**Hand-over after the visit: gantry spot welder for a door and cabinet maker**

The customer makes steel doors, cabinets and lift panels, and spot-welds the stiffeners by hand. Their guns cannot reach the middle of a panel, and they dent the show face. They want a four-post gantry spot welding machine under CNC. Other panel shops ask for the same, so plan on 12 a year.

**Work**
- Two 1 mm mild-steel sheets per spot; the show face stays free of dents.
- Panels 600 to 1,900 mm long, up to 600 mm deep and 100 kg. The operator resets for a new length, without a fitter.
- Spots at least 400 mm in from the front edge, over a field of 2,000 by 500 mm, each within 2 mm.
- The tool passes over stiffeners 80 mm high.
- Travel of 250 mm/s or more both ways; one spot every 2.5 s at 100 mm pitch.
- Electrode force up to 3.9 kN.

**Site**
- 380 V three-phase, welding connection rated 75 kVA.
- Air at 5 to 7 bar. Chiller water at 3 bar, 5 l/min.
- They stock 16 mm electrodes with the ISO 1089 1:10 taper, 15.5 mm at the gauge line.
- Floor space 4.0 m wide by 1.8 m deep, under ducts at 2.7 m. Loading height 700 to 900 mm.
- Their truck sets down 2.5 t at most.
- Spatter, grinding dust and some spilt water.

**Safety**
- IEC 62135-1. The customer guards the cell, and the guard must be able to stop our machine.
- A stop must release the panel, and the tool must not sink afterwards.

**Money**
- Works cost no more than 45,000 euros a machine. Processes and suppliers are open.

The designer's answer:

Two 1 mm sheets need roughly 10 kA for a sixth of a second. I allow 12 kA for a tenth and one spot every 2 s, which is 5% duty. The welding circuit then carries 12 × √0.05 = 2.7 kA rms.

**The middle of a panel, with one clean face**

A C-shaped gun needs an arm 400 mm or more under the panel, and its lower tip dents the show face. A flat copper table as the lower electrode spreads the contact and needs no arm, so one electrode above is enough. The table is 2,440 × 750 × 20 mm, on a 15 mm steel backing plate, with its top at 790 mm. Its screws come from below, so the top can be skimmed when it is pitted. Ten millimetres more copper would add 164 kg.

Either the table or the head must travel. A table 2,000 mm long moving 2,000 mm sweeps the whole 4.0 m place before it has a frame or a motor. So the work lies still, and a bridge travels along the table (X, 2,268 mm) with a carriage running front to back under it (Y, 600 mm). The electrode reaches from 20 to 620 mm behind the table's front edge.

Two fences slide on a rail along the base's front, and the operator locks each with a key. Their acetal blocks lie on the table and can be set up to 2,170 mm apart.

**3.9 kN from shop air**

At 4.1 bar a single piston needs 110 mm of bore, so 125 mm in practice, with a body about 140 mm square. Two 80 mm pistons in tandem give 5,027 + 4,536 = 9,563 mm², or 3.9 kN, in a body 94 mm square that fits between the four guide rods. One piston makes the stroke both ways. The second is fed only for the welding force and not on the way up, which saves air. The stroke is 125 mm. A new tip meets the table after 110, and the rest is for wear.

**Bringing the current back from the table**

The transformer rides on the bridge, so the secondary stays short. At 1 kHz its core needs a twentieth of the section of a 50 Hz one at the same turns and flux density. With 500 V on 52 turns it gives 9.6 V. Current goes out through a 100 × 10 mm foil band in the Y drag chain, then a braided shunt, to the electrode.

For the return I considered a second band to the table. It would be about 1.6 m long: 0.0175 × 1.6 / 1,000 = 28 µΩ, or 0.34 V at 12 kA, and it would flex on every move. Instead a column hangs from the bridge behind the table. At its foot a 100 mm air cylinder presses two copper pads on a renewable copper rail with 7,854 mm² × 0.41 MPa = 3.2 kN. I estimate 0.06 V there at 12 kA, still to be tested. The price is that X may move only with the shoe up. The pads lift 5 mm.

One water branch cools the rectifier, both secondary turns, the band's end and the electrode: 3.5 l/min, 8 K warmer for 2 kW.

**Seven kilonewtons upwards**

Electrode and shoe together push the bridge up with 7.1 kN. The bridge hangs from rails under four 80 × 80 × 8 beams. The worst place is the head at the rear, where two beams take about 3.6 kN each over 3,000 mm. Bare tubes (1.9 × 10⁶ mm⁴) would rise 5 mm. With a 20 mm strip welded above and a 16 mm rail seat below, each has 8.9 × 10⁶ mm⁴ and rises 1.1 mm. Over the 1,050 mm between front and rear beams that tilts the head by about a thousandth, which moves the tip, 1.2 m below the rails, by about 1.3 mm. This is why the beams carry those strips.

The rails need true faces on a welded frame 3 m long. Sending each frame out to a large mill works against the cost aim. We cast the faces on it in filled epoxy against one ground master, which is also the drill jig.

**Drives**

X has a 32 mm ball screw. At 300 mm/s a 10 mm lead would turn at 1,800 rpm, far above its whirling speed, which I put near 700 rpm. A 32 mm lead turns at 560. The moving mass, about 200 kg, and the screw make 7.4 × 10⁻³ kg m² at the screw. That is 41 times the 1 kW servo's rotor if coupled directly, and 4.6 times through a 3:1 planetary reducer. Accelerating at 3 m/s² takes 4.4 N m at the screw; the drive gives 3.18 × 3 × 0.85 = 8.1 N m continuously.

Y moves about 60 kg, so 4 m/s² takes 240 N. A 400 W servo coupled directly to a 10 mm lead gives 718 N, and runs at 2,400 rpm for 400 mm/s. Both axes are level and need no brake.

**Twelve a year**

Nothing repays a mould or a pattern. Base, posts and top frame are sawn S235 tube with laser-cut flanges, welded and painted, so their parts keep to square or mitred cuts and flat outlines. Bridge and head are mostly 6061 plate, milled, with dowels where a joint must return to its place. Rigid conductors are mostly sawn, laser-cut, milled or turned copper; the electrode bar, where most of the work is drilling, is brass. Rails, screws, servos, cylinders, chains and the inverter are bought.

**Assembly and service**

The base is levelled on six feet, then takes table, electrics and fences. Posts and top frame follow, then X rails and screw, bridge, carriage, transformer, return column and head, and last chains, cables and hoses. Cables climb the left rear post and cross to the bridge in the X chain. The electrode holder unscrews downwards with its water tube. Pads, contact rail and electrode are wear parts.

**Against the hand-over note**

- Field: met, 2,258 × 600 mm against 2,000 × 500. The last 182 mm of the table's right end is out of reach.
- Panels of 600 to 1,900 by 600 mm: met, 124 to 2,170 mm between the blocks and 702 mm from the table's front edge to the back stops. The fence clamps need only a key.
- Spots 400 mm in: met. With a 600 mm panel against the back stops the tip reaches 518 mm in. The rear 82 mm needs the panel turned round.
- Stiffeners of 80 mm: met, 110 mm clear.
- 100 kg: met; the work rests on the propped table, where 981 N midway between props 600 mm apart gives the backing plate 6 MPa, and no drive has to move it.
- Travel: met, 300 and 400 mm/s against 250. X runs at about 80% of the screw's whirling speed, so it cannot simply be made faster.
- One spot in 2.5 s: to be tested. I add up 0.43 travel + 1.1 for two strokes + 0.4 squeeze, weld and hold = 1.9 s, and the 12 kA setting allows one every 2 s.
- Weld quality and show face: to be tested.
- Spots within 2 mm: to be tested. The frame's tilt alone uses more than half. The errors of ties, guides, screws and panel stops must be added to it before release.
- 3.9 kN: met at 4.1 bar, below the 5 bar supply. The electrode's 6 mm face then bears 3,900 / 28.3 = 138 MPa, so the plain copper drawn must become CuCr1Zr, and its wear is to be tested.
- 380 V, 75 kVA: open. The inverter has that rating, but during a 12 kA spot it draws up to 9.6 × 12 = 115 kVA for 0.1 s. The customer must say whether the connection bears this and has a neutral for the drives; if not, it must be strengthened or given a neutral.
- Water: to be tested. The 3.5 l/min is within the chiller's 5, but 3 bar must drive it through the long hoses of both chains and a 4 mm tube. The pressure loss must be worked out; above 3 bar, the 8 mm hoses must grow.
- Electrodes: met, the holder has the ISO 1089 seat, 1:10 from 15.5 mm.
- Space: met, 3,465 of 4,000 mm wide, about 1,550 of 1,800 deep with the head forward, 2,410 of 2,700 high. Loading height 790 mm, within 700 to 900: met.
- Mass: about 2,000 kg by estimate against the truck's 2,500, to be weighed.
- Dust and water: to be tested. Panels close on strips and sills all round, and the fan has a splash-proof filter grille. The air slots in the left end panel have the same grille, since grinding dust conducts and the 380 V gear lies behind them. There are two side by side, over 18 slots to the fan's 9, so each mat takes half the air. The base is still to be tested against dust and water, and its cooling with filters at both ends. Rails and screws have seals but still need covers against spatter.
- IEC 62135-1: to be tested. Table and return bar are bonded to earth, so the secondary stays earthed with the shoe up.
- Stop: to be tested. The relay, which also takes the cell's guard, cuts weld power, drive torque and valve supply; head and shoe lift. The air is let out a second later, and a pilot check valve holds the head up. The guard's cable has no entry in the model yet.
- Cost: not costed; it must be, against 45,000 euros, before release. The cast rail faces, stock tube, single head and hand-set fences serve it.

design.py (build123d, millimetres) builds the pieces and their assembly, and ends with product, the parts list, where each made piece names the folder of its shop programs. Its other words: bodies: what moves as one, the first standing still; joins: how the copies of a body hold; joints: a tree, each at 0 in the pose drawn; holds_by: the pair that keeps a setting, or hand, or load; stops: copies that meet at the end of a range; loops: pins that close a linkage; couples: gears, screws, belts and cables; cables: drawn only; order: each copy with the way it comes from, and how far; show: about six seconds of the product at work; slings: cloth or cord fast to two bodies; carries: the load of its use; yearly: how many are made in a year; spec: the ratings, loads, sizes and flows of such a product; drives: what moves each axis; tools: tool points with their payload; unit: two parts of one bought reducer or screw; tolerances: datums, sizes and fits that matter, by piece. Part 1 of 6:

FILE: design.py
"""Four-post CNC gantry spot welder: a copper table, an overhead bridge (X), a carriage (Y) and an air-driven electrode (Z)."""

import math
from contextlib import contextmanager
from itertools import product as every
from types import SimpleNamespace as Sizes

from build123d import *


UP, DOWN, LEFT, RIGHT, FRONT, BACK = (0, 0, 1), (0, 0, -1), (-1, 0, 0), (1, 0, 0), (0, -1, 0), (0, 1, 0)
ORIGIN, SIDES = (0, 0, 0), (-1, 1)
LOW, CUT = (Align.CENTER, Align.CENTER, Align.MIN), Mode.SUBTRACT


def pm(half, about=0):
    """Plus and minus."""
    return (about - half, about + half)


def grid(*axes):
    """All points of the given x, y and z values."""
    return list(every(*[a if isinstance(a, (tuple, list)) else (a,) for a in axes]))


def spaced(count, pitch, about=0):
    return [about + (i - (count - 1) / 2) * pitch for i in range(count)]


def circle(pcd, angles, z=0):
    return [(pcd / 2 * math.cos(math.radians(a)), pcd / 2 * math.sin(math.radians(a)), z) for a in angles]


# ---------------------------------------------------------------- sizes

# Threads: ISO 261 coarse and ISO 228 pipe; clearance holes ISO 273; counterbores for ISO 4762
G18, G14, G38 = 9.728, 13.157, 16.662
PITCH = {3: 0.5, 4: 0.7, 5: 0.8, 6: 1, 8: 1.25, 10: 1.5, 12: 1.75, 20: 2.5, G18: 0.907, G14: 1.337, G38: 1.337}
TAP_DRILL = {3: 2.5, 4: 3.3, 5: 4.2, 6: 5, 8: 6.8, 10: 8.5, 12: 10.2, 20: 17.5, G18: 8.8, G14: 11.8}
CLEARANCE = {3: 3.4, 4: 4.5, 5: 5.5, 6: 6.6, 8: 9, 10: 11, 12: 13.5}
COUNTERBORE = {3: 6.5, 4: 8, 5: 9.5, 6: 11, 8: 15, 10: 18}
CAP_HEAD = {3: (5.5, 2.5), 4: (7, 3), 5: (8.5, 4), 6: (10, 5), 8: (13, 6), 10: (16, 8), 12: (18, 10)}  # head, key
BUTTON_HEAD = {5: (9.5, 2.75, 3), 8: (14, 4.4, 5)}  # head, height, key
DOWEL_D, DOWEL_L, DOWEL_OVER, LEAD_IN, SLIP, FINE = 6, 24, 0.01, 0.5, 0.05, 1.5

# Tubes: width, height, wall, corner radius. Walls
TUBE = 80
BASE_TUBE, BEAM_TUBE, TIE_TUBE, MULLION_TUBE = (TUBE, TUBE, 5, 8), (TUBE, TUBE, 8, 10), (TUBE, 60, 5, 8), (60, 40, 4, 6)
POST = 70
POST_TUBE, MID_TUBE, RISER_TUBE, COLUMN_TUBE, CRADLE_TUBE = (POST, POST, 6, 8), (60, 60, 4, 6), (100, 60, 3, 5), (140, 60, 8, 10), (40, 40, 4, 6)
GEAR_TUBE, CAP_T = (*MULLION_TUBE[:2], 6, 8), 5

# Base
BASE_Z, BASE_TOP, BASE_X, BASE_D = 115, 755, 1335, 910
TUBE_Z = (BASE_Z + TUBE / 2, BASE_TOP - TUBE / 2)
TUBE_Y = (TUBE / 2, BASE_D - TUBE / 2)
BASE_MID, BAY_H, BAY_D = sum(TUBE_Z) / 2, BASE_TOP - BASE_Z - 2 * TUBE, BASE_D - 2 * TUBE
FRONT_L, REAR_L = 2720, 3290
CORNER_X, MULLION_PITCH = BASE_X - TUBE / 2, 600
MULLION_X = spaced(4, MULLION_PITCH)
WIDE_BAY = MULLION_PITCH - MULLION_TUBE[0]
NARROW_BAY = BASE_X - TUBE - MULLION_X[-1] - MULLION_TUBE[0] / 2
ARM_ROOT, ARM_ANGLE, ARM_L, ARM_FOOT = 1230, 37, 480, 325
ARM_MITRE = TUBE / 2 / math.tan(math.radians(ARM_ANGLE))
FOOT_M, FOOT_D, FOOT_H, SOLE_T, FOOT_HOLE = 20, 100, 150, 12, 22
FOOT_PAD, FOOT_BOSS_D = (100, TUBE, 20), 32
SILL_W = 15
STRIP = (25, 5, BAY_H - 2 * SILL_W)  # strips and sills back each panel all round
PANEL_T, PANEL_GAP, PANEL_SET, PANEL_SCREW_PITCH = 2, 3, 8, 210
FLOOR_T, DECK_X, DECK_Y = 2, 1275, 60

# Table
TABLE_L, TABLE_D, TABLE_T, BACKING_T = 2440, 750, 20, 15
TABLE_TOP = BASE_TOP + BACKING_T + TABLE_T
TABLE_SCREWS = grid(spaced(5, 550), pm(245), 0)  # from below, so that the top can be skimmed
CONTACT_RAIL, CONTACT_LAP = (2600, 160, BACKING_T), 40  # a renewable busbar under the table's rear edge, on which the return shoe lands
CONTACT_SCREWS, BACKING_D = grid(spaced(13, 200), (TABLE_D - CONTACT_LAP) / 2, 0), TABLE_D - CONTACT_LAP - 1

# Size 25 profile rails and their blocks, ISO 12090
RAIL_W, RAIL_H, RAIL_WAIST, RAIL_PITCH, RAIL_SINK, RAIL_PLAY = 23, 22, 16.6, 60, 9, 0.1
BLOCK = Sizes(h=40, w=48, length=84, steel=58, m=6, deep=8, holes=grid(pm(17.5), pm(17.5), 40))
WIDE_BLOCK = Sizes(h=36, w=70, length=104, steel=78, m=8, deep=14, holes=grid(pm(22.5), pm(28.5), 36))
BLOCK_GAP = 5.5
X_RAIL_L, Y_RAIL_L, FENCE_RAIL_L = 2660, 960, 2400
X_RAIL_HOLES, Y_RAIL_HOLES, FENCE_RAIL_HOLES = (spaced(n, RAIL_PITCH) for n in (44, 16, 40))
STOP, STOP_HOLES, OVERRUN = (25, 50, 25), pm(15), 10  # on X these only keep the blocks on their rails
BUFFER, BRIDGE_STOP, BRIDGE_STOP_HOLES = (25, 60, 14), (45, 60, 54), grid(14, pm(15), 0)  # the buffer meets a saddle, and takes 16 J and the drive's thrust in 6 mm

# Fences
FENCE_Z, FENCE_SEAT = 713, (2450, 80, 12)
FENCE_X = {-1: -940, 1: 1060}
FENCE_T, FENCE_IN, FENCE_STEP, FENCE_OUT, FENCE_HALF, FENCE_TALL = 15, 37, 73, 145, 42, 81
FENCE_AT, FENCE_W, FENCE_GROOVE, FENCE_UPRIGHT_T, FENCE_BAR_L, FENCE_BAR_T, FENCE_BAR_Z = 110, 40, 3, 20, 820, 12, 82
FENCE_SCREW_Z, FENCE_DOWELS = (-26, 32), pm(14)
RAIL_CLAMP, RAIL_CLAMP_HOLES, CLAMP_Z, CLAMP_L = (30, 70), grid(pm(10), pm(10), WIDE_BLOCK.h), 19, 26
LOCATOR, LOCATOR_FLOAT, LOCATOR_Y = (120, 50, 24), 2, spaced(4, 170, 500)  # the blocks lie on the table, while the bar may rise 2 or sag 3
BACK_STOP, BACK_STOP_Y = (140, 36, LOCATOR[2]), 800
SHOULDER_D, SHOULDER_L, SHOULDER_THREAD = 10, 10, 13  # ISO 7379

# Posts and top frame
POST_X, POST_Y = 1500, (-180, TUBE_Y[1])
POST_PAD_D, POST_PAD_T, FOOT_FLANGE, HEAD_FLANGE = 180, 20, (120, 120, 20), (130, 130, 15)
POST_BOLTS = grid(pm(46), pm(46), 0)
GUSSET, VENT_D = (25, 60, 8), 25
BEAM_Z, BEAM_L, BEAM_Y = 1995, 3050, (POST_Y[0], 95, 595, POST_Y[1])
POST_Z = BASE_TOP + POST_PAD_T + FOOT_FLANGE[2]
POST_L = BEAM_Z - 2 * HEAD_FLANGE[2] - POST_Z
SEAT, CAP_STRIP = (2 * POST_X - HEAD_FLANGE[0], TUBE, 16), (BEAM_L + 2 * CAP_T, TUBE, 20)
BED_T, PAD_BED_T, BED_SHOULDER = 4, 2, (10, 4)  # the welded frame is too long to mill, so the faces for rails and screw are cast on it
SEAT_Z, FRAME_TOP = BEAM_Z - SEAT[2] - BED_T, BEAM_Z + TUBE + CAP_STRIP[2]
TIE_X, TIE_Z = (*pm(BEAM_L / 2 - TUBE / 2), *pm(500)), BEAM_Z + TUBE - TIE_TUBE[1]  # inner ties
SHORT_TIE, LONG_TIE = BEAM_Y[1] - BEAM_Y[0] - TUBE, BEAM_Y[2] - BEAM_Y[1] - TUBE
MID_Z, MID_PLATE, MID_BOLTS = 1459, (60, 140, 10), pm(52)
MID_L = 2 * POST_X - POST - 2 * MID_PLATE[2]
TRAY_L, TRAY_X, TRAY_T, TRAY_R = 1400, -720, 3, 3
TRAY_LINE = [(1.5, 22), (1.5, 1.5), (248.5, 1.5), (248.5, 62)]  # middle of the sheet
TRAY_Y, TRAY_Z = POST_Y[1] - MID_TUBE[0] / 2, MID_Z + MID_TUBE[1] / 2 + RISER_TUBE[1]

X = Sizes(name="X", d=32, lead=32, length=2890, journal=25, fine=1.5, drive=20, drive_l=18, groove=23.9, clip=1.2, lock=(35, 18),
          nut=(58, 56), flange=(92, 68, 15), nut_m=8, nut_holes=circle(74, (30, 150, 210, 330)),
          bearing=(52, 15), fixed_l=42, cover=12, float_l=30, width=106, height=48, ears=22, boss=64, foot_m=10, foot_x=pm(42.5), foot_z=11,
          coupling=(42, 50), coupling_m=5, hub=17, pinch_z=8.5, pinch_l=16,
          frame=80, pilot=70, shaft=19, shaft_l=35, motor_l=108, motor_m=6, pcd=90, motor_at=-143, watts=1000, torque=3.18, ratio=3, efficiency=0.85)
Y = Sizes(name="Y", d=20, lead=10, length=790, journal=15, fine=1, drive=12, drive_l=20, groove=14.3, clip=1, lock=(22, 10),
          nut=(36, 40), flange=(58, 44, 10), nut_m=6, nut_holes=circle(47, (45, 135, 225, 315)),
          bearing=(32, 9), fixed_l=27, cover=6, float_l=20, width=70, height=28, ears=10, boss=40, foot_m=5, foot_x=pm(27), foot_z=7.5,
          coupling=(32, 40), coupling_m=3, hub=14, pinch_z=6, pinch_l=12,
          frame=60, pilot=50, shaft=14, shaft_l=30, motor_l=120, motor_m=5, pcd=70, motor_at=-106, watts=400, torque=1.27, ratio=1, efficiency=0.9)
for s in (X, Y):
    s.rings_l, s.fixed_at, s.float_at = s.cover + s.fixed_l + 2, -1 - s.cover - s.fixed_l / 2, s.length + s.bearing[1] / 2
    s.motor_holes = circle(s.pcd, (45, 135, 225, 315))
    s.pinch = grid((s.coupling[0] + max(s.shaft, s.drive)) / 4 - 0.5, 5, (s.pinch_z, s.coupling[1] - s.pinch_z))
    s.thrust = round(2 * math.pi * s.torque * s.ratio * s.efficiency / s.lead * 1000)
SPIDER_LEGS, SPIDER_LEG_W = 6, 8  # of the X coupling
MOTOR_PLATE_T, MOTOR_FLANGE_T = 15, 8
REDUCER_RING, REDUCER_L = (-52, -25), 90  # through it, the 7.4e-3 kg m2 of bridge and screw are 4.6 times the rotor's inertia
REDUCER_HUB, REDUCER_CARRIER, REDUCER_PINCH = 40, (50, -44), (14, 5, -78)
REDUCER_TIES, REDUCER_TIE_SEAT = circle(70, range(20, 360, 90)), -62
X.servo_at, Y.servo_at = X.motor_at - REDUCER_L, Y.motor_at
X_SCREW_Y, X_SCREW_Z, X_SHOULDER = sum(POST_Y) / 2, 1955, -1422
SUPPORT_PAD = (100, 120, TIE_Z - X_SCREW_Z - X.height - PAD_BED_T)
SUPPORT_PAD_X = BEAM_L / 2 - SUPPORT_PAD[0] / 2
MOTOR_SEAT, MOTOR_SEAT_UP = (100, 50, 25), 80
MOTOR_SEAT_HOLES = grid(pm(35), pm(13), 0)

# Bridge; x is counted from its middle
BRIDGE_X, BRIDGE_W, BRIDGE_T, BRIDGE_Y = -12, 200, 20, (-250, 910)
SADDLE_W, SADDLE_T, SADDLE_END = 60, 15, 320
BRIDGE_Z = SEAT_Z - BLOCK.h - SADDLE_T - BRIDGE_T
X_BLOCKS, CRADLE_BLOCK, SADDLE_DOWELS = pm(58), 250, pm(90)
X_RANGE = [-X_RAIL_L / 2 + BLOCK.length / 2 - X_BLOCKS[0] - BRIDGE_X, X_RAIL_L / 2 - BLOCK.length / 2 - CRADLE_BLOCK - BRIDGE_X]
BRIDGE_STOP_X = [BRIDGE_X + end + saddle + side * BUFFER[0] for side, end, saddle in zip(SIDES, X_RANGE, (-BRIDGE_W / 2, SADDLE_END))]
X_BLOCK_HOLES = [(x + a, b, 0) for x in X_BLOCKS for a, b, _ in BLOCK.holes]
CRADLE_BLOCK_HOLES, CRADLE_SCREWS = [(CRADLE_BLOCK + a, b, 0) for a, b, _ in BLOCK.holes], grid(125, pm(15), 0)
X_HOUSING, X_HOUSING_SCREWS = (100, 70, X.nut[1]), grid(pm(40), -35, (28, 46))
Y_RAIL_X, Y_RAIL_Y, Y_SPACER = pm(62), BRIDGE_Y[0] + Y_RAIL_L / 2, (Y_RAIL_L, 25, 20)
Y_SCREW_Z, Y_SHOULDER = BRIDGE_Z - Y.height, BRIDGE_Y[0] - MOTOR_PLATE_T - Y.motor_at
Y_PLATE_SCREWS = (*pm(40), *pm(14))
Y_BUFFER, Y_STOP_X, Y_STOP_ENDS, Y_STOP_STEPS, Y_STOP_HOLES, Y_STOP_ROOT = 20, 85, (-30, 40), (15, 83), (-20, 6), 5  # y from the buffer's face, which meets the carriage
SWITCH, SWITCH_HOLES, SWITCH_GAP = (40, 12, 12), pm(10), 1.5
X_SWITCH_X, X_SWITCH_Y = (-1085, -985, 1160), 33  # limit, home, limit
Y_SWITCH_X, Y_SWITCH_Y = -93, (-64, 30, 524)
HANGER, HANGER_Y, HANGER_TOP, HANGER_SPACER, HANGER_HOLES = (35, 4, 195), BEAM_Y[1] + X_SWITCH_Y - 2, SEAT_Z - SWITCH[2] - SWITCH_GAP, (35, 20, 16), (12, 26)

# Head; y is counted from the electrode
HEAD_Y, HEAD_W, HEAD_D, CHEEK_T, HEAD_Z = 500, 190, 160, 15, 1320
HEAD_TOP = BRIDGE_Z - Y_SPACER[2] - BLOCK.h
CARRIAGE_T, CARRIAGE_GROOVE, TIE_PLATE_Z, TIE_PLATE_T, BOTTOM_T = 50, 25, 1755, 25, 30
Y_BLOCKS, Y_RANGE = pm(43), (-480, 120)
Y_STOP_Y = [HEAD_Y + end + side * HEAD_D / 2 for side, end in zip(SIDES, Y_RANGE)]
Y_HOUSING_W, Y_HOUSING_UP, Y_HOUSING_DOWN, Y_NUT_AT = 62, 25, Y_SCREW_Z - HEAD_TOP + CARRIAGE_GROOVE, Y.flange[2] - HEAD_D / 2
Y_HOUSING_SCREWS = grid(pm(20), -Y_HOUSING_DOWN, (10, 30))
CARRIAGE_SCREWS, TIE_SCREWS, BOTTOM_SCREWS, CHEEK_DOWELS = spaced(3, 43), pm(43), spaced(3, 22), pm(72)
CHEEK_ROWS = [(CARRIAGE_SCREWS, HEAD_TOP - CARRIAGE_T / 2 - HEAD_Z), (TIE_SCREWS, TIE_PLATE_Z + TIE_PLATE_T / 2 - HEAD_Z), (BOTTOM_SCREWS, BOTTOM_T / 2)]
WINDOW, WINDOW_R, WINDOW_AT = (50, 240), 12, (-45, 300)  # way for the air tubes
FLAG_TOP = BRIDGE_Z - SWITCH[2] - SWITCH_GAP - HEAD_TOP
FLAG, FLAG_T = [(0, -50), (22, -50), (22, FLAG_TOP), (10, FLAG_TOP), (0, 10)], 20

# Tandem cylinder, faces and threads of ISO 15552, bore 80
BORE, STROKE, CYLINDER_W, COLLAR, PISTON_ROD, PISTON_T, ROD_OUT, ROD_M, ROD_THREAD = 80, 125, 94, 45, 25, 20, 46, 20, 40
CYLINDER_CAPS, BARREL_D = ((0, 30), (165, 230), (365, 395)), 87
CYLINDER_HOLES, CYLINDER_PORTS = grid(pm(36), pm(36), 0), grid(0, -CYLINDER_W / 2, (15, 180, 215, 380))
GUIDE_D, GUIDE_L, GUIDE_THREAD, GUIDE_SEAT, GUIDES = 20, 300, 20, 4, grid(pm(65), pm(50), 0)
BUSH_D, BUSH_L, BUSH_FLANGE, BUSH_HOLES = 32, 80, 8, pm(21.5)
JOINT_D, JOINT_L, JOINT_STUD, JOINT_GRIP, JOINT_NUT_T = 44, 55, 33, 27, 10
JOINT_Z = JOINT_GRIP - ROD_OUT - ROD_THREAD

# Slide and electrode
SLIDE, SLIDE_Z, SLIDE_SCREWS, INSULATOR = (170, 140, 24), 1200, grid(pm(36), pm(27), 0), (170, 80, 3)
BAR_X, BAR_W, BAR_T = (-90, 255), 80, 30
BAR_Z = SLIDE_Z - INSULATOR[2] - BAR_T
BAR_INLET, BAR_OUTLET, BAR_WELL, ANGLE_SCREWS = (-2, BAR_W / 2, 22.5), (7, BAR_W / 2, 7.5), (16, 12), (162, 235)  # water ways
SOCKET_D, SOCKET_T, NECK_D, SOCKET_L, SOCKET_HOLES, WATER_D = 70, 17, 30, 54, circle(50, (45, 135, 225, 315)), 11
SEAL, SEAL_GROOVE, RELIEF, SPANNER_HOLE = (20, 2), (24.2, 1.6), (17.7, 4), 4.2
HOLDER_D, HOLDER_L, HOLDER_NOSE, HOLDER_M, HOLDER_SPIGOT = 32, 141, (24, 45), 20, 25
ELECTRODE_D, ELECTRODE_L, ELECTRODE_FACE, ELECTRODE_CONE, ELECTRODE_NOSE = 16, 72, 6, 40, (11, 2.5)
TAPER_D, TAPER_L, TAPER = 15.5, 20, 0.1  # ISO 1089 taper 1:10
ELECTRODE_BORE = (7.5, TAPER_L + ELECTRODE_L - 11)  # the water comes to 11 behind the face
TAPER_SEAT, TAPER_GRIP, WATER_TUBE, WATER_TUBE_TOP = 25, 0.04, (5, 0.5, 270), BAR_INLET[2] - 3
TUBE_CARRIER, CARRIER_HOLE, CARRIER_HOLES = (14, 6), 2.5, circle(9.4, range(0, 360, 60))
TIP_Z = BAR_Z - SOCKET_L - HOLDER_L - ELECTRODE_L
SLEEVE_D, SLEEVE_BORE, SLEEVE_L, SLEEVE_FLANGE, SLEEVE_HOLE = 12, 8.5, 9.5, (18, 3), 12.5
WASHER, LOCK_WASHER = (16, 8.4, 1.6), (11.8, 6.8, 1.6)  # ISO 7089 M8, DIN 127 M6
WIDE_WASHER, CONICAL_WASHER = (24, 8.4, 2), (18, 8.4, 2)  # ISO 7093 M8; DIN 6796 M8, pressed flat

# Conductors
COPPER_T, COPPER_R, SHUNT_W, SHUNT_T = 10, 12, 60, 16
SHUNT_X, SHUNT_Z, SHUNT_CLAMP, SHUNT_ROOT, SHUNT_CROWN = (274, 391), 1185, 1217, 1250, 1392
CLAMP_PLATE, CLAMP_HOLES = (40, 60, 6), pm(15)
ANGLE_LINE = [(147, -COPPER_T / 2), (SHUNT_X[1] - SHUNT_T - COPPER_T / 2, -COPPER_T / 2), (SHUNT_X[1] - SHUNT_T - COPPER_T / 2, 83)]

# Drag chains
LINK, CHAIN_R, CHAIN_H, CHAIN_W, CHAIN_SIDE, CHAIN_BAR, BOW_LINKS = 56, 143.5, 55, 130, 10, (24, 6), 8
LINK_EYE, LINK_PLAY, LINK_RANGE, PIN_D, PIN_HEAD = 50, 0.2, (-2, 30), 16, (20, 1.5)
CHAIN_DIVIDER = (7.5, 9.5)  # keeps the tubes off the copper band
CHAIN_FOOT, CHAIN_PAD, CHAIN_HOLE, CHAIN_HOLES = 70, 1, 50, pm(45)
X_LINKS, X_BOW = (11, 11), (-828, 1015, TRAY_Z + TRAY_T + CHAIN_PAD + CHAIN_H / 2 + CHAIN_R)
X_CHAIN_END = X_BOW[0] + X_LINKS[0] * LINK + CHAIN_HOLE
CHAIN_BRACKET, CHAIN_BRACKET_T = [(-105, 880), (0, 880), (0, 930), (-115, 1085), (-195, 1085), (-195, 945)], 5
CHAIN_BRACKET_SCREWS = grid((-90, -58, -15), 900, 0)
SHELF_X, SHELF_Y, SHELF_T, SHELF_TOP = (110, 261), (-440, 60), 8, 1252
Y_LINKS, Y_BOW = (5, 6), (195, 100, SHELF_TOP + CHAIN_PAD + CHAIN_H / 2 + CHAIN_R)
Y_CHAIN_ENDS = [Y_BOW[1] + n * LINK + CHAIN_HOLE for n in Y_LINKS]
SHELF_ARM, SHELF_ARM_SCREWS, SHELF_SCREWS = (15, 120, 205), grid(0, pm(40), (113, 185)), spaced(3, 45)
BAND_W, TERMINAL_W = 100, 90
COOLER_X, COOLER_W, COOLER_T, COOLER_WAYS, COOLER_BORE = (-20, BAND_W / 2), 60, 20, (38, 20), 7
TERMINAL_TOP = Y_BOW[2] - CHAIN_R - COPPER_T / 2
TERMINAL_LINE = [(140, -COPPER_T / 2), (SHUNT_X[0] - COPPER_T / 2, -COPPER_T / 2), (SHUNT_X[0] - COPPER_T / 2, SHUNT_Z - TERMINAL_TOP)]
STANDOFF_BLOCK, STANDOFF_SCREWS, TERMINAL_SCREWS = (124, TERMINAL_W, 40), grid(pm(35), pm(25), 0), pm(37)
STANDOFF_X = SHUNT_X[0] - COPPER_T - STANDOFF_BLOCK[0] / 2

CRADLE_X, CRADLE_TOP_Y, CRADLE_TOP_T, CRADLE_FLOOR_Y, CRADLE_FLOOR_T = (105, 330), (560, 905), 8, (450, 835), 10
CRADLE_POSTS, CRADLE_FLOOR_X, HOSE_HOLES = grid(302, (BEAM_Y[2], 805), 0), (117, CRADLE_X[1]), grid(262, (580, 680), 0)
CRADLE_Z, CRADLE_TOP_Z = Y_BOW[2] + CHAIN_R + CHAIN_H / 2, BRIDGE_Z + BRIDGE_T - CRADLE_TOP_T
CRADLE_POST_L = CRADLE_TOP_Z - CRADLE_Z - CRADLE_FLOOR_T
CORE_BUILD, CORE_D, CORE_WINDOW, CORE_SEAT, CORE_CLAMP, CORE_RODS, CORE_ROD_L = 20, 64, (70, 80), (150, 60, 20), (150, 40, 12), pm(65), 310
CORE_H = CORE_WINDOW[1] + 2 * CORE_BUILD
CORE_AT = (Y_BOW[0], 760, CRADLE_Z + CRADLE_FLOOR_T + CORE_SEAT[2] + CORE_H)
COIL, FORMER, TURN_T, TURN_SLIT = (50, 136, 112), (70, 46), 8, 8
TURN_X, TURN_R, LOOP_TUBE, LOOP_END = (COIL[0] + TURN_T) / 2, 20, (8, 1), -229
LUG_Z, TAP_Y, TAP_W, TAP_RELIEF = 30, -95, 40, 5
TAP_SCREWS = pm(14, LUG_Z)
DIODE_D, DIODE_POLE, DIODE_T, DIODE_SEAT, DIODE_Y, RECTIFIER_W = 44, 38, 8, 0.5, -165, 80
DIODE_SCREWS, RECTIFIER_T = pm(30, DIODE_Y), COIL[0] - 2 * (DIODE_T - 2 * DIODE_SEAT)
RECTIFIER_Z = (Y_BOW[2] + CHAIN_R + COPPER_T / 2 - CORE_AT[2], COIL[2] / 2)
PASS_PITCH, PASS_L, PASS_TURNS, CROSSING_D = 17, 104, (-43, 42), 7.5  # the water passes three times between the diodes: 55 W/K
PASSES, THERMOSTAT_AT = grid(0, spaced(3, PASS_PITCH), RECTIFIER_Z[1]), (0, -RECTIFIER_W / 2, 0)
CROSSINGS = [*grid(0, -RECTIFIER_W / 2, PASS_TURNS), (0, RECTIFIER_W / 2, PASS_TURNS[0])]  # the outlet, and two that are plugged
CROSSING_DEPTHS = [RECTIFIER_W / 2 - short for short in (PASS_PITCH, 0, 0)]
DIODE_YOKE, DIODE_INSULATOR, THRUST_T, GAUGE_D = (40, 90, 20), (50, 80, 2), 10, 8
DISC_SPRING, DISC_CONE = (50, 25.4, 3), 0.35  # DIN 2093 A 50, whose free cone is 1.1: a nested pair gives a diode's 22 kN, and loses 4% to 0.03 of settling
DISC_STACK, DISC_GUIDE = 2 * DISC_SPRING[2] + DISC_CONE, (25, 5.5)
BUSBAR_W, BUSBAR_LINE, BUSBAR_SCREWS = 50, [(157, 645), (157, 700), (107, 750), (0, 750)], (20, 55)

# Return column and its shoe. The shoe's cylinder
COLUMN_X, COLUMN_Y, COLUMN_Z, COLUMN_FLANGE = 15, 805, 945, (170, 120, 15)
COLUMN_L = BRIDGE_Z - COLUMN_FLANGE[2] - COLUMN_Z
COLUMN_SCREWS = [*grid(pm(60), -48, 0), *grid(pm(18, -COLUMN_X), 48, 0)]
COLUMN_FRONT, COLUMN_BACK = pm(COLUMN_TUBE[1] / 2, COLUMN_Y)
COLUMN_WAYS = [(-35, 1630), (-20, 1240), (-20, 990)]  # the air tube and two leads run inside
WAY_D, HOSE_HOLE_D = 32, 16
SHOE_GAP, RETURN_W, RETURN_T, RETURN_Z, RETURN_SCREWS = 5, 120, 12, (1030, 1800), (1190, 1440, 1690)
RETURN_Y = TABLE_D + SHOE_GAP
RETURN_STRIP_T = COLUMN_FRONT - RETURN_Y - RETURN_T
STRAP_Z, STRAP_SCREWS = (870, 1070), grid(pm(35), 0, (890, 1050))  # the screws
STRAP_END, STRAP_BOW = 46, 26  # slack for the shoe's stroke
SHOE_Y, SHOE_TOP, SHOE_INSULATOR, CONTACT_PAD, CONTACT_PADS = 830, 910, (RETURN_W, 60, 3), (40, 15), grid(pm(38), 0, 0)
SHOE_Z = BASE_TOP + CONTACT_RAIL[2] + SHOE_GAP + CONTACT_PAD[1]
SHOE_LINE = [(SHOE_INSULATOR[1] / 2, COPPER_T / 2), *[(RETURN_Y + COPPER_T / 2 - SHOE_Y, z) for z in (COPPER_T / 2, SHOE_TOP - SHOE_Z)]]
SWIVEL_FLANGE, SWIVEL_H, SWIVEL_STUD = (110, 40, 10), 40, 16
SHOE_CYLINDER, SHOE_BORE, SHOE_STROKE, SHOE_PISTON, SHOE_HOLES = (113.5, 113.5, 77), 100, 10, (22, 44), grid(pm(44.5), pm(44.5), 0)  # ISO 21287
SHOE_PORTS, SHOE_GROOVE = grid(0, -SHOE_CYLINDER[1] / 2, (14, 62)), (pm(3, 22), (-SHOE_CYLINDER[1] / 2, 5 - SHOE_CYLINDER[1] / 2))
SHOE_PLATE, SHOE_GUARD = (COLUMN_TUBE[0], 124, 15), (5, 110, 145)
SHOE_REACH = COLUMN_Z - SHOE_PLATE[2] - SHOE_Z - COPPER_T - SHOE_INSULATOR[2] - SWIVEL_H

# Air, water and signals
VALVE, VALVE_HOLES, VALVE_OUTLETS, VALVE_EXHAUSTS = (67, 35, 22), grid(pm(11), -4, 0), pm(11.25), pm(19.5)
HEAD_VALVES, SHOE_VALVE = grid(0, 25, (110, 240)), (-20, 1110)
HUB, HUB_HOLES, HUB_PORTS, HUB_Z = (150, 24, 22), pm(58), spaced(8, 18), 1805
MANIFOLD, MANIFOLD_HOLES, MANIFOLD_PORTS, MANIFOLD_Z = (90, 24, 22), pm(38), spaced(3, 22), 1700
WATER_BLOCK, WATER_BLOCK_AT, WATER_BLOCK_HOLES = (130, 85, 40), (-1420, TRAY_Y + TRAY_LINE[-1][0] + TRAY_T / 2, 1628), grid((-50, -20), -32, 0)
DUCT, DUCT_Z, DUCT_T, DUCT_SLOT, DUCT_SCREWS = (45, 70, 1010), 866, 2, (26, 4, 10), (130, 505, 960)
LAMP_X, LAMP_D, LAMP_FOOT, LAMP_BODY, LAMP_TIER, LAMP_HOLES = -1493, 50, (56, 5), 152, 50, circle(44, (30, 150, 270))
STATION, STATION_AT, STATION_HOLES, BUTTONS = (70, 145, 60), (-7, 1172), grid(15, pm(64), 0), spaced(3, 37)
PENDANT, PENDANT_AT, PENDANT_TILT, PENDANT_ROLL, PENDANT_STUDS = (280, 205, 50), (1602, -95, 1430), 12, -10, grid(pm(25), 30, 0)
HOOK_W, HOOK_T, HOOK_Y, HOOK_Z, HOOK_SCREWS = 155, 4, -130, (1365, 1415, 1485), grid(0, pm(15), 1383)
STUD_D, STUD_HEAD, STUD_PLAY = 8, (14, 3), 0.5
CORD_HOOK_LINE, CORD_HOOK_W, CORD_HOOK_T, CORD_HOOK_AT, CORD_HOOK_HOLES = [(-50, 1.5), (0, 1.5), (0, 72), (35, 72)], 30, 3, (-55, 180), grid(0, (-40, -20), 0)
CORD_TURNS, CORD_COIL = 5, 270  # 4 m of spare cord let the pendant reach the whole table
EMERGENCY_AT = (-118, 80, PENDANT[2])

# Electrics in the base: width, height, depth, screw, places on the gear plate. All
GEAR_PLATE, GEAR_Y, GEAR_LUG, RUNNER, EAR = (1900, 436, 6), 460, (80, 30, 12), 20, (14, 3)
GEAR_SCREWS = grid([x - math.copysign((GEAR_TUBE[0] + GEAR_LUG[0]) / 2, x) for x in MULLION_X], pm(195), 0)  # in line with the open bays
DEVICES = {"Breaker": (105, 165, 86, 5, [(-790, 0)]), "Contactor": (120, 160, 130, 5, [(-630, 0)]), "Drive breaker": (36, 85, 70, 5, [(-540, 0)]), "Line filter": (60, 170, 90, 5, [(-480, 0)]),
           "Power supply": (97, 159, 40, 5, [(-380, 0)]), "Motion controller": (130, 100, 60, 5, [(-190, 70)]), "Safety relay": (45, 100, 115, 5, [(-50, 70)]),
           "Servo drive": (60, 170, 175, 5, [(80, 0), (190, 0)]), "Weld inverter": (420, 300, 240, 6, [(600, 0)])}
BOARD, BOARD_AT, BOARD_HOLES, STANDOFF_H = (100, 80, 1.6), (-150, -100), grid(pm(45), pm(35), 0), 10
BOARD_TERMINALS = {"supply": (-26, 35), "controller": (10, 35), "lamp": (-30, -35), "switch 0": (-13, -35), "switch 1": (2, -35), "switch 2": (17, -35), "fan": (31, -35)}
EARTH_AT, FRAME_EARTH, PANEL_EARTH, CRADLE_EARTH = grid(-870, spaced(4, 25, -132.5), 0) + grid((-710, -685), -120, 0), (0, GEAR_TUBE[1] / 2, -145), (30, -120, 0), (255, 818, CRADLE_FLOOR_T)
TABLE_EARTH, RETURN_EARTH, EARTH_D, BARREL_Z = (-1060, 415, 0), (-45, 0, 1600), 8, 5.1
ENTRY, ENTRY_AT, ENTRY_HOLES, ENTRY_WINDOW = (80, 110, 12), {-1: (-265, 120), 1: (-265, 150)}, grid(pm(32), pm(47), 0), (44, 80)
LANES = {"earth": (EARTH_D, -12, -12), "bond": (EARTH_D, -2, -12), "Y encoder": (6, 8, -12), "flow": (4, 15, -12), "valves": (6, -15, 0), "weld 1": (11, -4, 0), "weld 2": (11, 10, 0),
         "Y motor": (8, -11, 12), "signals": (8, 0, 12), "air": (8, 11, 12), "X encoder": (6, -10, 24), "X motor": (8, 0, 24), "lamp": (6, 10, 24),
         "switch 0": (4, -10, 34), "switch 1": (4, 0, 34), "switch 2": (4, 10, 34), "pressure": (4, 0, -26), "dump": (6, -12, -26)}  # diameter, place in the loom
FAN, FAN_AT, FAN_HOLES, FILTER_T, VENT_SLOT = (120, 38), (150, 60), grid(pm(52.5), pm(52.5), 0), 10, (80, 6, 12)
VENTS_AT = ((-235, -140), (-105, -140))  # in the left end, each behind a filter like the fan's
GLAND_M, GLANDS, CORD_D, MAINS_D = 20, pm(20), 10, 24
ISOLATOR_AT, ISOLATOR_HOLES, MAINS_AT, MAINS_M = (250, -60), grid(pm(34), pm(34), 0), (120, -170), 40
AIR_UNIT_AT, AIR_UNIT_HOLES, AIR_PORT_Z = (10, 60), grid(pm(30), 0, 0), 30
DUMP, DUMP_AT, DUMP_HOLES = (70, 100, 55), (-110, 60), grid(0, pm(35), 0)


# ---------------------------------------------------------------- features

def facing(point, way):
    return Plane(origin=point, z_dir=way).location


def shifted(points, x=0, y=0, z=0):
    return [(a + x, b + y, c + z) for a, b, c in points]


def block(xs, ys, zs, mode=Mode.ADD):
    """A box between two values on each axis."""
    with Locations((sum(xs) / 2, sum(ys) / 2, sum(zs) / 2)):
        Box(abs(xs[1] - xs[0]), abs(ys[1] - ys[0]), abs(zs[1] - zs[0]), mode=mode)


def rounds(d, length, way, points, mode=Mode.ADD):
    with Locations(*[facing(p, way) for p in points]):
        Cylinder(d / 2, length, align=LOW, mode=mode)


def disc(d, z0, z1, mode=Mode.ADD):
    rounds(d, z1 - z0, UP, [(0, 0, z0)], mode)


def drill(d, depth, way, points):
    rounds(d, depth, way, points, CUT)


def clear(m, depth, way, points, sunk=False):
    """Clearance holes, counterbored if the heads are sunk."""
    drill(CLEARANCE[m], depth, way, points)
    if sunk:
        drill(COUNTERBORE[m], m + 1, way, points)


def tap(m, depth, way, points, blind=False):
    """Tapped holes; a blind one is drilled three pitches deeper."""
    drill(m, depth, way, points)
    if blind:
        drill(TAP_DRILL[m], depth + math.ceil(3 * PITCH[m]), way, points)


def rounded(w, h, r, plane=Plane.XY, at=(0, 0)):
    with BuildSketch(plane) as outline:
        with Locations(at):
            RectangleRounded(w, h, r)
    return outline.sketch


def polygon(points, plane=Plane.XY, r=0):
    with BuildSketch(plane) as outline:
        with BuildLine():
            Polyline(*points, close=True)
        make_face()
        if r:
            fillet(outline.vertices(), r)
    return outline.sketch


def hexagon(flats, z0, z1, mode=Mode.ADD):
    with BuildSketch(Plane.XY.offset(z0)) as outline:
        RegularPolygon(flats / 2, 6, major_radius=False)
    extrude(outline.sketch, z1 - z0, mode=mode)


def turned(points, mode=Mode.ADD):
    """A profile of (radius, z) revolved about z."""
    revolve(polygon(points, Plane.XZ), Axis.Z, mode=mode)


def tube(section, plane, start, end):
    w, h, wall, r = section
    with BuildSketch(plane.offset(start)) as outline:
        RectangleRounded(w, h, r)
        RectangleRounded(w - 2 * wall, h - 2 * wall, r - wall, mode=CUT)
    extrude(outline.sketch, end - start)


def folded(line, t, r, width, plane):
    """Sheet or flat bar bent along its middle line."""
    with BuildSketch(plane) as section:
        with BuildLine():
            FilletPolyline(*line, radius=r + t / 2)
        trace(line_width=t)
    extrude(section.sketch, width / 2, both=True)


def lead_in(d, way, points):
    """Chamfers the mouths of bores."""
    with Locations(*[facing(p, way) for p in points]):
        Cone(d / 2 + LEAD_IN, d / 2, LEAD_IN, align=LOW, mode=CUT)


def plain_tube(section, plane, start, end):
    with BuildPart() as piece:
        tube(section, plane, start, end)
    return piece.part


# ---------------------------------------------------------------- base

def long_tube(length, feet):
    with BuildPart() as piece:
        tube(BASE_TUBE, Plane.YZ, *pm(length / 2))
        drill(FOOT_HOLE, BASE_TUBE[2], UP, grid(feet, 0, -TUBE / 2))  # room for a foot's stud, or a vent
    return piece.part


def make_front_tube():
    return long_tube(FRONT_L, 0)


def make_rear_tube():
    return long_tube(REAR_L, spaced(3, POST_X))


def make_right_arm():
    with BuildPart() as arm:
        tube(BASE_TUBE, Plane.YZ, 0, ARM_L)
        split(bisect_by=Plane((ARM_MITRE, 0, 0), z_dir=(math.sin(math.radians(ARM_ANGLE)), -math.cos(math.radians(ARM_ANGLE)), 0)))
        drill(FOOT_HOLE, BASE_TUBE[2], UP, [(ARM_FOOT, 0, -TUBE / 2)])
    return arm.part


def make_left_arm():
    return mirror(make_right_arm(), Plane.XZ)


def make_cross_tube():
    return plain_tube(BASE_TUBE, Plane.YZ, *pm(BAY_D / 2))


def make_upright():
    return plain_tube(BASE_TUBE, Plane.XY, *pm(BAY_H / 2))


def make_mullion():
    return plain_tube(MULLION_TUBE, Plane.XY, *pm(BAY_H / 2))


def make_gear_mullion():  # props the table and carries the gear plate
    with BuildPart() as mullion:
        tube(GEAR_TUBE, Plane.XY, *pm(BAY_H / 2))
        tap(6, GEAR_TUBE[2], FRONT, [FRAME_EARTH])
    return mullion.part


def make_gear_lug():
    with BuildPart() as lug:
        Box(*GEAR_LUG, align=LOW)
        tap(6, GEAR_LUG[2], UP, [ORIGIN])
    return lug.part


def make_gear_runner():  # the gear plate slides in on it, and stands on it while it is screwed
    with BuildPart() as runner:
        Box(GEAR_PLATE[0], RUNNER, RUNNER, align=LOW)
    return runner.part


def make_tube_cap():
    with BuildPart() as cap:
        extrude(rounded(TUBE - 2, TUBE - 2, BEAM_TUBE[3] - 1), CAP_T)
    return cap.part


def make_foot_pad():
    with BuildPart() as pad:
        Box(*FOOT_PAD, align=LOW)
        tap(FOOT_M, FOOT_PAD[2], UP, [ORIGIN])
    return pad.part


def make_foot_boss():
    with BuildPart() as boss:
        disc(FOOT_BOSS_D, 0, FOOT_PAD[2])
        tap(FOOT_M, FOOT_PAD[2], UP, [ORIGIN])
    return boss.part


def make_post_pad():
    with BuildPart() as pad:
        disc(POST_PAD_D, 0, POST_PAD_T)
        tap(12, POST_PAD_T, UP, POST_BOLTS)
    return pad.part


def make_panel_strip():
    with BuildPart() as strip:
        Box(STRIP[0], STRIP[2], STRIP[1], align=LOW)
        tap(5, STRIP[1], UP, grid(0, spaced(3, PANEL_SCREW_PITCH), 0))
    return strip.part


def sill(bay):
    with BuildPart() as strip:
        Box(bay - 2, SILL_W, STRIP[1], align=LOW)
    return strip.part


def make_wide_sill():
    return sill(WIDE_BAY)


def make_narrow_sill():
    return sill(NARROW_BAY)


def make_end_sill():
    return sill(BAY_D)


def make_floor_pan():
    with BuildPart() as pan:
        extrude(rounded(2 * (BASE_X - TUBE) + 40, BAY_D - 4, 5), FLOOR_T)
        for x in MULLION_X:
            extrude(rounded(MULLION_TUBE[0] + 12, MULLION_TUBE[1] + 12, 5, at=(x, GEAR_Y + (MULLION_TUBE[1] - BASE_D) / 2)), FLOOR_T, mode=CUT)
    return pan.part


def make_side_deck():  # shuts fingers, spatter and water out of the electrics
    with BuildPart() as deck:
        block((0, DECK_X - TABLE_L / 2), (DECK_Y, BACKING_D), (0, FLOOR_T))
    return deck.part


def panel_screws(bay):
    return grid(pm(bay / 2 - STRIP[0] / 2), spaced(3, PANEL_SCREW_PITCH), 0)


def panel_sheet(bay):
    extrude(rounded(bay - 2 * PANEL_GAP, BAY_H - 2 * PANEL_GAP, 3), PANEL_T)
    clear(5, PANEL_T, UP, panel_screws(bay))


def vents(at, columns, rows):
    with BuildSketch() as slots:
        with Locations(at):
            with GridLocations(VENT_SLOT[0] + 15, VENT_SLOT[2], columns, rows):
                SlotOverall(*VENT_SLOT[:2])
    extrude(slots.sketch, PANEL_T, mode=CUT)


def make_wide_panel():
    with BuildPart() as panel:
        panel_sheet(WIDE_BAY)
    return panel.part


def make_narrow_panel():
    with BuildPart() as panel:
        panel_sheet(NARROW_BAY)
    return panel.part


def make_supply_panel():  # the left end
    with BuildPart() as panel:
        panel_sheet(BAY_D)
        for at in VENTS_AT:
            vents(at, 1, 9)
            clear(4, PANEL_T, UP, shifted(FAN_HOLES, *at))
        extrude(rounded(*ENTRY_WINDOW, 5, at=ENTRY_AT[-1]), PANEL_T, mode=CUT)
        clear(5, PANEL_T, UP, shifted(ENTRY_HOLES, *ENTRY_AT[-1]) + shifted(ISOLATOR_HOLES, *ISOLATOR_AT) + shifted(AIR_UNIT_HOLES, *AIR_UNIT_AT) + shifted(DUMP_HOLES, *DUMP_AT))
        clear(6, PANEL_T, UP, [PANEL_EARTH])
        drill(72, PANEL_T, UP, [(*ISOLATOR_AT, 0)])
        drill(MAINS_M + 0.5, PANEL_T, UP, [(*MAINS_AT, 0)])
    return panel.part


def make_fan_panel():  # the right end
    with BuildPart() as panel:
        panel_sheet(BAY_D)
        vents(FAN_AT, 1, 9)
        clear(4, PANEL_T, UP, shifted(FAN_HOLES, *FAN_AT))
        clear(6, PANEL_T, UP, shifted(CORD_HOOK_HOLES, *CORD_HOOK_AT))
        drill(GLAND_M + 0.5, PANEL_T, UP, shifted(grid(GLANDS, 0, 0), *ENTRY_AT[1]))
    return panel.part


def device_holes(name):
    w, h = DEVICES[name][:2]
    return grid(pm(w / 2 - 30) if w > 200 else 0, pm(h / 2 + EAR[0] / 2), 0)


def make_gear_plate():
    with BuildPart() as plate:
        extrude(rounded(*GEAR_PLATE[:2], 5), GEAR_PLATE[2])
        clear(6, GEAR_PLATE[2], UP, GEAR_SCREWS)
        for name, (_, _, _, m, spots) in DEVICES.items():
            tap(m, GEAR_PLATE[2], UP, [p for spot in spots for p in shifted(device_holes(name), *spot)])
        tap(3, GEAR_PLATE[2], UP, shifted(BOARD_HOLES, *BOARD_AT))
        tap(6, GEAR_PLATE[2], UP, EARTH_AT)
    return plate.part


def make_interface_board():
    with BuildPart() as board:
        Box(*BOARD, align=LOW)
        drill(3.2, BOARD[2], UP, BOARD_HOLES)
    return board.part


def make_backing_plate():
    with BuildPart() as plate:
        block(pm(TABLE_L / 2), (-TABLE_D / 2, BACKING_D - TABLE_D / 2), (0, BACKING_T))
        clear(8, BACKING_T, UP, TABLE_SCREWS)
    return plate.part


def make_copper_table():
    with BuildPart() as table:
        Box(TABLE_L, TABLE_D, TABLE_T, align=LOW)
        drill(TAP_DRILL[8], 16, UP, TABLE_SCREWS + CONTACT_SCREWS)
        tap(8, 13, UP, TABLE_SCREWS + CONTACT_SCREWS)
    return table.part


def make_contact_rail():
    length, width, t = CONTACT_RAIL
    with BuildPart() as rail:
        block(pm(length / 2), pm(width / 2, (TABLE_D + width) / 2 - CONTACT_LAP), (0, t))
        clear(8, t, UP, CONTACT_SCREWS)
        tap(6, 9, UP, [TABLE_EARTH], blind=True)
    return rail.part


# ---------------------------------------------------------------- fences; drawn lying on their backs

def rail_screws(holes, span):
    """Those of a rail, and of two stops span apart."""
    return grid(holes, 0, 0) + grid(pm(span / 2 + STOP[0] / 2), STOP_HOLES, 0)


def tapped_seat(size, threads):
    with BuildPart() as seat:
        Box(*size, align=LOW)
        for m, points in threads.items():
            tap(m, size[2] if m > 3 else 2 * m, UP, points, blind=m == 3)
    return seat.part


def make_fence_seat():
    return tapped_seat(FENCE_SEAT, {6: rail_screws(FENCE_RAIL_HOLES, FENCE_RAIL_L)})


def make_rail_stop():
    with BuildPart() as stop:
        Box(*STOP, align=LOW)
        clear(6, STOP[2], DOWN, grid(0, STOP_HOLES, STOP[2]), sunk=True)
    return stop.part


def make_right_fence_plate():
    with BuildPart() as plate:
        with BuildSketch() as outline:
            Polygon((-FENCE_IN, -FENCE_HALF), (FENCE_OUT, -FENCE_HALF), (FENCE_OUT, FENCE_TALL), (FENCE_STEP, FENCE_TALL), (FENCE_STEP, FENCE_HALF), (-FENCE_IN, FENCE_HALF), align=None)
            fillet(outline.vertices().sort_by_distance((FENCE_STEP, FENCE_HALF, 0))[0], 7)
        extrude(amount=FENCE_T)
        block(pm(FENCE_W / 2 + SLIP, FENCE_AT), (-FENCE_HALF, FENCE_TALL), (FENCE_T - FENCE_GROOVE, FENCE_T), CUT)
        clear(8, FENCE_T, DOWN, [(x, y, FENCE_T) for x, y, _ in WIDE_BLOCK.holes], sunk=True)
        tap(8, FENCE_T, UP, grid(FENCE_AT, FENCE_SCREW_Z, 0))
        clear(6, FENCE_T, DOWN, [(FENCE_AT + x, y, FENCE_T - FENCE_GROOVE) for x, y, _ in RAIL_CLAMP_HOLES], sunk=True)
    return plate.part


def make_left_fence_plate():
    return mirror(make_right_fence_plate(), Plane.YZ)


def make_fence_upright():
    with BuildPart() as upright:
        block(pm(FENCE_W / 2), (-FENCE_HALF, FENCE_BAR_Z), (0, FENCE_UPRIGHT_T))
        clear(8, FENCE_UPRIGHT_T, DOWN, grid(0, FENCE_SCREW_Z, FENCE_UPRIGHT_T), sunk=True)
        tap(10, 16, FRONT, [(0, FENCE_BAR_Z, FENCE_UPRIGHT_T / 2)], blind=True)
        drill(DOWEL_D, DOWEL_L - FENCE_BAR_T + 2, FRONT, grid(FENCE_DOWELS, FENCE_BAR_Z, FENCE_UPRIGHT_T / 2))
    return upright.part


def make_fence_bar():
    with BuildPart() as bar:
        block(pm(FENCE_W / 2), (0, FENCE_BAR_L), (0, FENCE_BAR_T))
        clear(10, FENCE_BAR_T, UP, [(0, FENCE_UPRIGHT_T / 2, 0)])
        drill(DOWEL_D, FENCE_BAR_T, UP, grid(FENCE_DOWELS, FENCE_UPRIGHT_T / 2, 0))
        tap(8, FENCE_BAR_T, UP, grid(0, (*LOCATOR_Y, BACK_STOP_Y), 0))
    return bar.part


LOCATOR_SEAT = FENCE_Z + FENCE_BAR_Z + FENCE_BAR_T - TABLE_TOP + LOCATOR_FLOAT
LOCATOR_LIFT = LOCATOR_SEAT - LOCATOR_FLOAT + SHOULDER_L - LOCATOR[2]


def floating_block(length, width, height):
    """Its tongue lies over the bar, on a shoulder screw; its step bears on the bar's side."""
    with BuildPart() as piece:
        block((FENCE_W / 2 - length, FENCE_W / 2), pm(width / 2), (0, height))
        block((-FENCE_W / 2 - SLIP, FENCE_W / 2), pm(width / 2), (0, LOCATOR_SEAT), CUT)
        drill(SHOULDER_D + 0.1, height, UP, [ORIGIN])
    return piece.part


def make_locator():
    return floating_block(*LOCATOR)


def make_back_stop():
    return floating_block(*BACK_STOP)


# ---------------------------------------------------------------- posts and top frame

def make_plain_post():
    return plain_tube(POST_TUBE, Plane.XY, 0, POST_L)


def make_control_post():
    with BuildPart() as post:
        tube(POST_TUBE, Plane.XY, 0, POST_L)
        tap(4, POST_TUBE[2], BACK, [(STATION_AT[0] + x, -POST / 2, STATION_AT[1] + y - POST_Z) for x, y, _ in STATION_HOLES])
        tap(5, POST_TUBE[2], LEFT, shifted(HOOK_SCREWS, POST / 2, 0, -POST_Z))
    return post.part


def make_rear_post():
    with BuildPart() as post:
        tube(POST_TUBE, Plane.XY, 0, POST_L)
        tap(6, POST_TUBE[2], LEFT, shifted(grid(POST / 2, 0, MID_BOLTS), z=MID_Z - POST_Z))
        tap(5, POST_TUBE[2], RIGHT, shifted(grid(-POST / 2, 0, DUCT_SCREWS), z=DUCT_Z - POST_Z))
    return post.part


def post_flange(size):
    with BuildPart() as flange:
        extrude(rounded(*size[:2], 5), size[2])
        clear(12, size[2], UP, POST_BOLTS)
        drill(VENT_D, size[2], UP, [ORIGIN])
    return flange.part


def make_foot_flange():
    return post_flange(FOOT_FLANGE)


def make_head_flange():
    return post_flange(HEAD_FLANGE)


def make_gusset():
    with BuildPart() as gusset:
        extrude(polygon([(0, 0), (GUSSET[0], 0), (GUSSET[0], 5), (4, GUSSET[1]), (0, GUSSET[1])], Plane.XZ), GUSSET[2] / 2, both=True)
    return gusset.part


def make_beam_pad():
    with BuildPart() as pad:
        extrude(rounded(*HEAD_FLANGE[:2], 5), HEAD_FLANGE[2])
        tap(12, HEAD_FLANGE[2], UP, POST_BOLTS)
    return pad.part


def make_top_beam():
    with BuildPart() as beam:
        tube(BEAM_TUBE, Plane.YZ, *pm(BEAM_L / 2))
        drill(7, BEAM_TUBE[2], FRONT, [(0, TUBE / 2, 0)])  # vent
    return beam.part


def make_short_tie():
    return plain_tube(TIE_TUBE, Plane.YZ, *pm(SHORT_TIE / 2))


def make_long_tie():
    return plain_tube(TIE_TUBE, Plane.YZ, *pm(LONG_TIE / 2))


X_RAIL_SCREWS = rail_screws(X_RAIL_HOLES, X_RAIL_L + 2 * OVERRUN)

SEAT_THREADS = {"Rail": {6: X_RAIL_SCREWS},
                "Switch": {6: X_RAIL_SCREWS, 3: [(x + a, X_SWITCH_Y, 0) for x in X_SWITCH_X for a in SWITCH_HOLES]},
                "Stop": {6: grid(X_RAIL_HOLES, 0, 0), 10: [(face + side * x, y, 0) for side, face in zip(SIDES, BRIDGE_STOP_X) for x, y, _ in BRIDGE_STOP_HOLES]},
                "Fixed": {X.foot_m: grid(pm(X.foot_z, X_SHOULDER + X.fixed_at + SUPPORT_PAD_X), X.foot_x, 0)},
                "Floating": {X.foot_m: grid(X_SHOULDER + X.float_at - SUPPORT_PAD_X, X.foot_x, 0)}}


def make_rail_seat():
    return tapped_seat(SEAT, SEAT_THREADS["Rail"])


def make_switch_seat():
    return tapped_seat(SEAT, SEAT_THREADS["Switch"])


def make_stop_seat():
    return tapped_seat(SEAT, SEAT_THREADS["Stop"])


def make_bed(seat, size, t, shoulder=False):
    """All six are cast at once against one ground master, which is also the drill jig: they take up 3 of welding error, and lie true within 0.02."""
    with BuildPart() as bed:
        Box(*size[:2], t, align=LOW)
        for m, points in SEAT_THREADS[seat].items():
            clear(m, t, UP, points)
        if shoulder:  # for the master rail; the others are set parallel to it with a gauge bar
            block(pm(X_RAIL_L / 2), (RAIL_W / 2, RAIL_W / 2 + BED_SHOULDER[0]), (-BED_SHOULDER[1], 0))
    return bed.part


def make_bridge_stop():
    length, width, height = BRIDGE_STOP
    with BuildPart() as stop:
        block((0, length), pm(width / 2), (0, height))
        clear(10, height, DOWN, shifted(BRIDGE_STOP_HOLES, z=height), sunk=True)
    return stop.part


def make_cap_strip():
    with BuildPart() as strip:
        Box(*CAP_STRIP, align=LOW)
    return strip.part


def make_lamp_strip():
    with BuildPart() as strip:
        Box(*CAP_STRIP, align=LOW)
        tap(4, 9, DOWN, shifted(LAMP_HOLES, LAMP_X, 0, CAP_STRIP[2]), blind=True)
    return strip.part


def make_fixed_pad():
    return tapped_seat(SUPPORT_PAD, SEAT_THREADS["Fixed"])


def make_floating_pad():
    return tapped_seat(SUPPORT_PAD, SEAT_THREADS["Floating"])


def make_motor_seat():
    with BuildPart() as seat:
        Box(*MOTOR_SEAT, align=LOW)
        tap(8, MOTOR_SEAT[2], UP, MOTOR_SEAT_HOLES)
    return seat.part


def motor_face(s, holes):
    """Pilot bore and screw holes for the flange of a servo or reducer."""
    drill(s.pilot, MOTOR_PLATE_T, UP, [ORIGIN])
    lead_in(s.pilot, UP, [ORIGIN])
    holes(s.motor_m, MOTOR_PLATE_T, UP, s.motor_holes)


def make_x_motor_plate():
    with BuildPart() as plate:
        block(pm(MOTOR_SEAT[0] / 2), (-44, MOTOR_SEAT_UP + MOTOR_SEAT[1] / 2), (0, MOTOR_PLATE_T))
        motor_face(X, clear)
        clear(8, MOTOR_PLATE_T, UP, shifted(MOTOR_SEAT_HOLES, y=MOTOR_SEAT_UP), sunk=True)
    return plate.part


def make_mid_rail():
    return plain_tube(MID_TUBE, Plane.YZ, *pm(MID_L / 2))


def make_mid_rail_plate():
    with BuildPart() as plate:
        Box(*MID_PLATE, align=LOW)
        clear(6, MID_PLATE[2], UP, grid(0, MID_BOLTS, 0))
        drill(7, MID_PLATE[2], UP, [ORIGIN])  # vent
    return plate.part


def make_tray_riser():
    return plain_tube(RISER_TUBE, Plane.YZ, *pm(TRAY_L / 2))


def make_chain_tray():
    with BuildPart() as tray:
        folded(TRAY_LINE, TRAY_T, TRAY_R, TRAY_L, Plane.YZ)
        clear(6, TRAY_T, UP, shifted(grid(X_CHAIN_END - TRAY_X, CHAIN_HOLES, 0), y=X_BOW[1] - TRAY_Y))
        clear(5, TRAY_T, FRONT, [(WATER_BLOCK_AT[0] - x - TRAY_X, WATER_BLOCK_AT[1] - TRAY_Y, WATER_BLOCK_AT[2] + y - TRAY_Z) for x, y, _ in WATER_BLOCK_HOLES])
    return tray.part


def hook_line():
    """From the post's side out to the pendant's leaning back."""
    lean = math.radians(PENDANT_TILT)
    back = [PENDANT_AT[0] - POST_X - POST / 2 + (z - PENDANT_AT[2]) * math.tan(lean) - HOOK_T / 2 / math.cos(lean) for z in HOOK_Z[1:]]
    return [(x, z - HOOK_Z[0]) for x, z in ((HOOK_T / 2, HOOK_Z[0]), (HOOK_T / 2, HOOK_Z[1]), *zip(back, HOOK_Z[1:]))]


HOOK_PLACE = Pos(POST_X + POST / 2, HOOK_Y, HOOK_Z[0])
PENDANT_PLACE = Plane(PENDANT_AT, BACK, RIGHT).location * Rot(PENDANT_TILT, 0, 0) * Rot(0, 0, PENDANT_ROLL)


def hook_slots():
    """Two slots for the pendant's studs, open and flared at the bracket's top edge, which lies on x = 0."""
    (x0, z0), (x1, z1) = hook_line()[-2:]
    edge, r = Plane((x1, 0, z1), (x1 - x0, 0, z1 - z0), (z0 - z1, 0, x1 - x0)), (STUD_D + STUD_PLAY) / 2
    with BuildSketch() as slots:
        for stud in PENDANT_STUDS:
            x, y, _ = edge.to_local_coords((HOOK_PLACE.inverse() * PENDANT_PLACE * Pos(*stud)).position) + Vector(STUD_PLAY / 2, 0)
            with Locations((x, y)):
                Circle(r)
            Polygon((x, y - r), (-4, y - r), (1, y - r - 3), (1, y + r + 3), (-4, y + r), (x, y + r), align=None)
    return edge, slots.sketch


def make_pendant_bracket():
    edge, slots = hook_slots()
    with BuildPart() as bracket:
        folded(hook_line(), HOOK_T, HOOK_T, HOOK_W, Plane.XZ)
        clear(5, HOOK_T, RIGHT, shifted(HOOK_SCREWS, 0, POST_Y[0] - HOOK_Y, -HOOK_Z[0]))
        extrude(edge * slots, HOOK_T, both=True, mode=CUT)
    return bracket.part


def make_cord_hook():
    with BuildPart() as hook:
        folded(CORD_HOOK_LINE, CORD_HOOK_T, CORD_HOOK_T, CORD_HOOK_W, Plane.YZ)
        clear(6, CORD_HOOK_T, UP, CORD_HOOK_HOLES)
    return hook.part


# ---------------------------------------------------------------- bridge

def at_beams(points, beams=BEAM_Y):
    return [p for y in beams for p in shifted(points, y=y)]
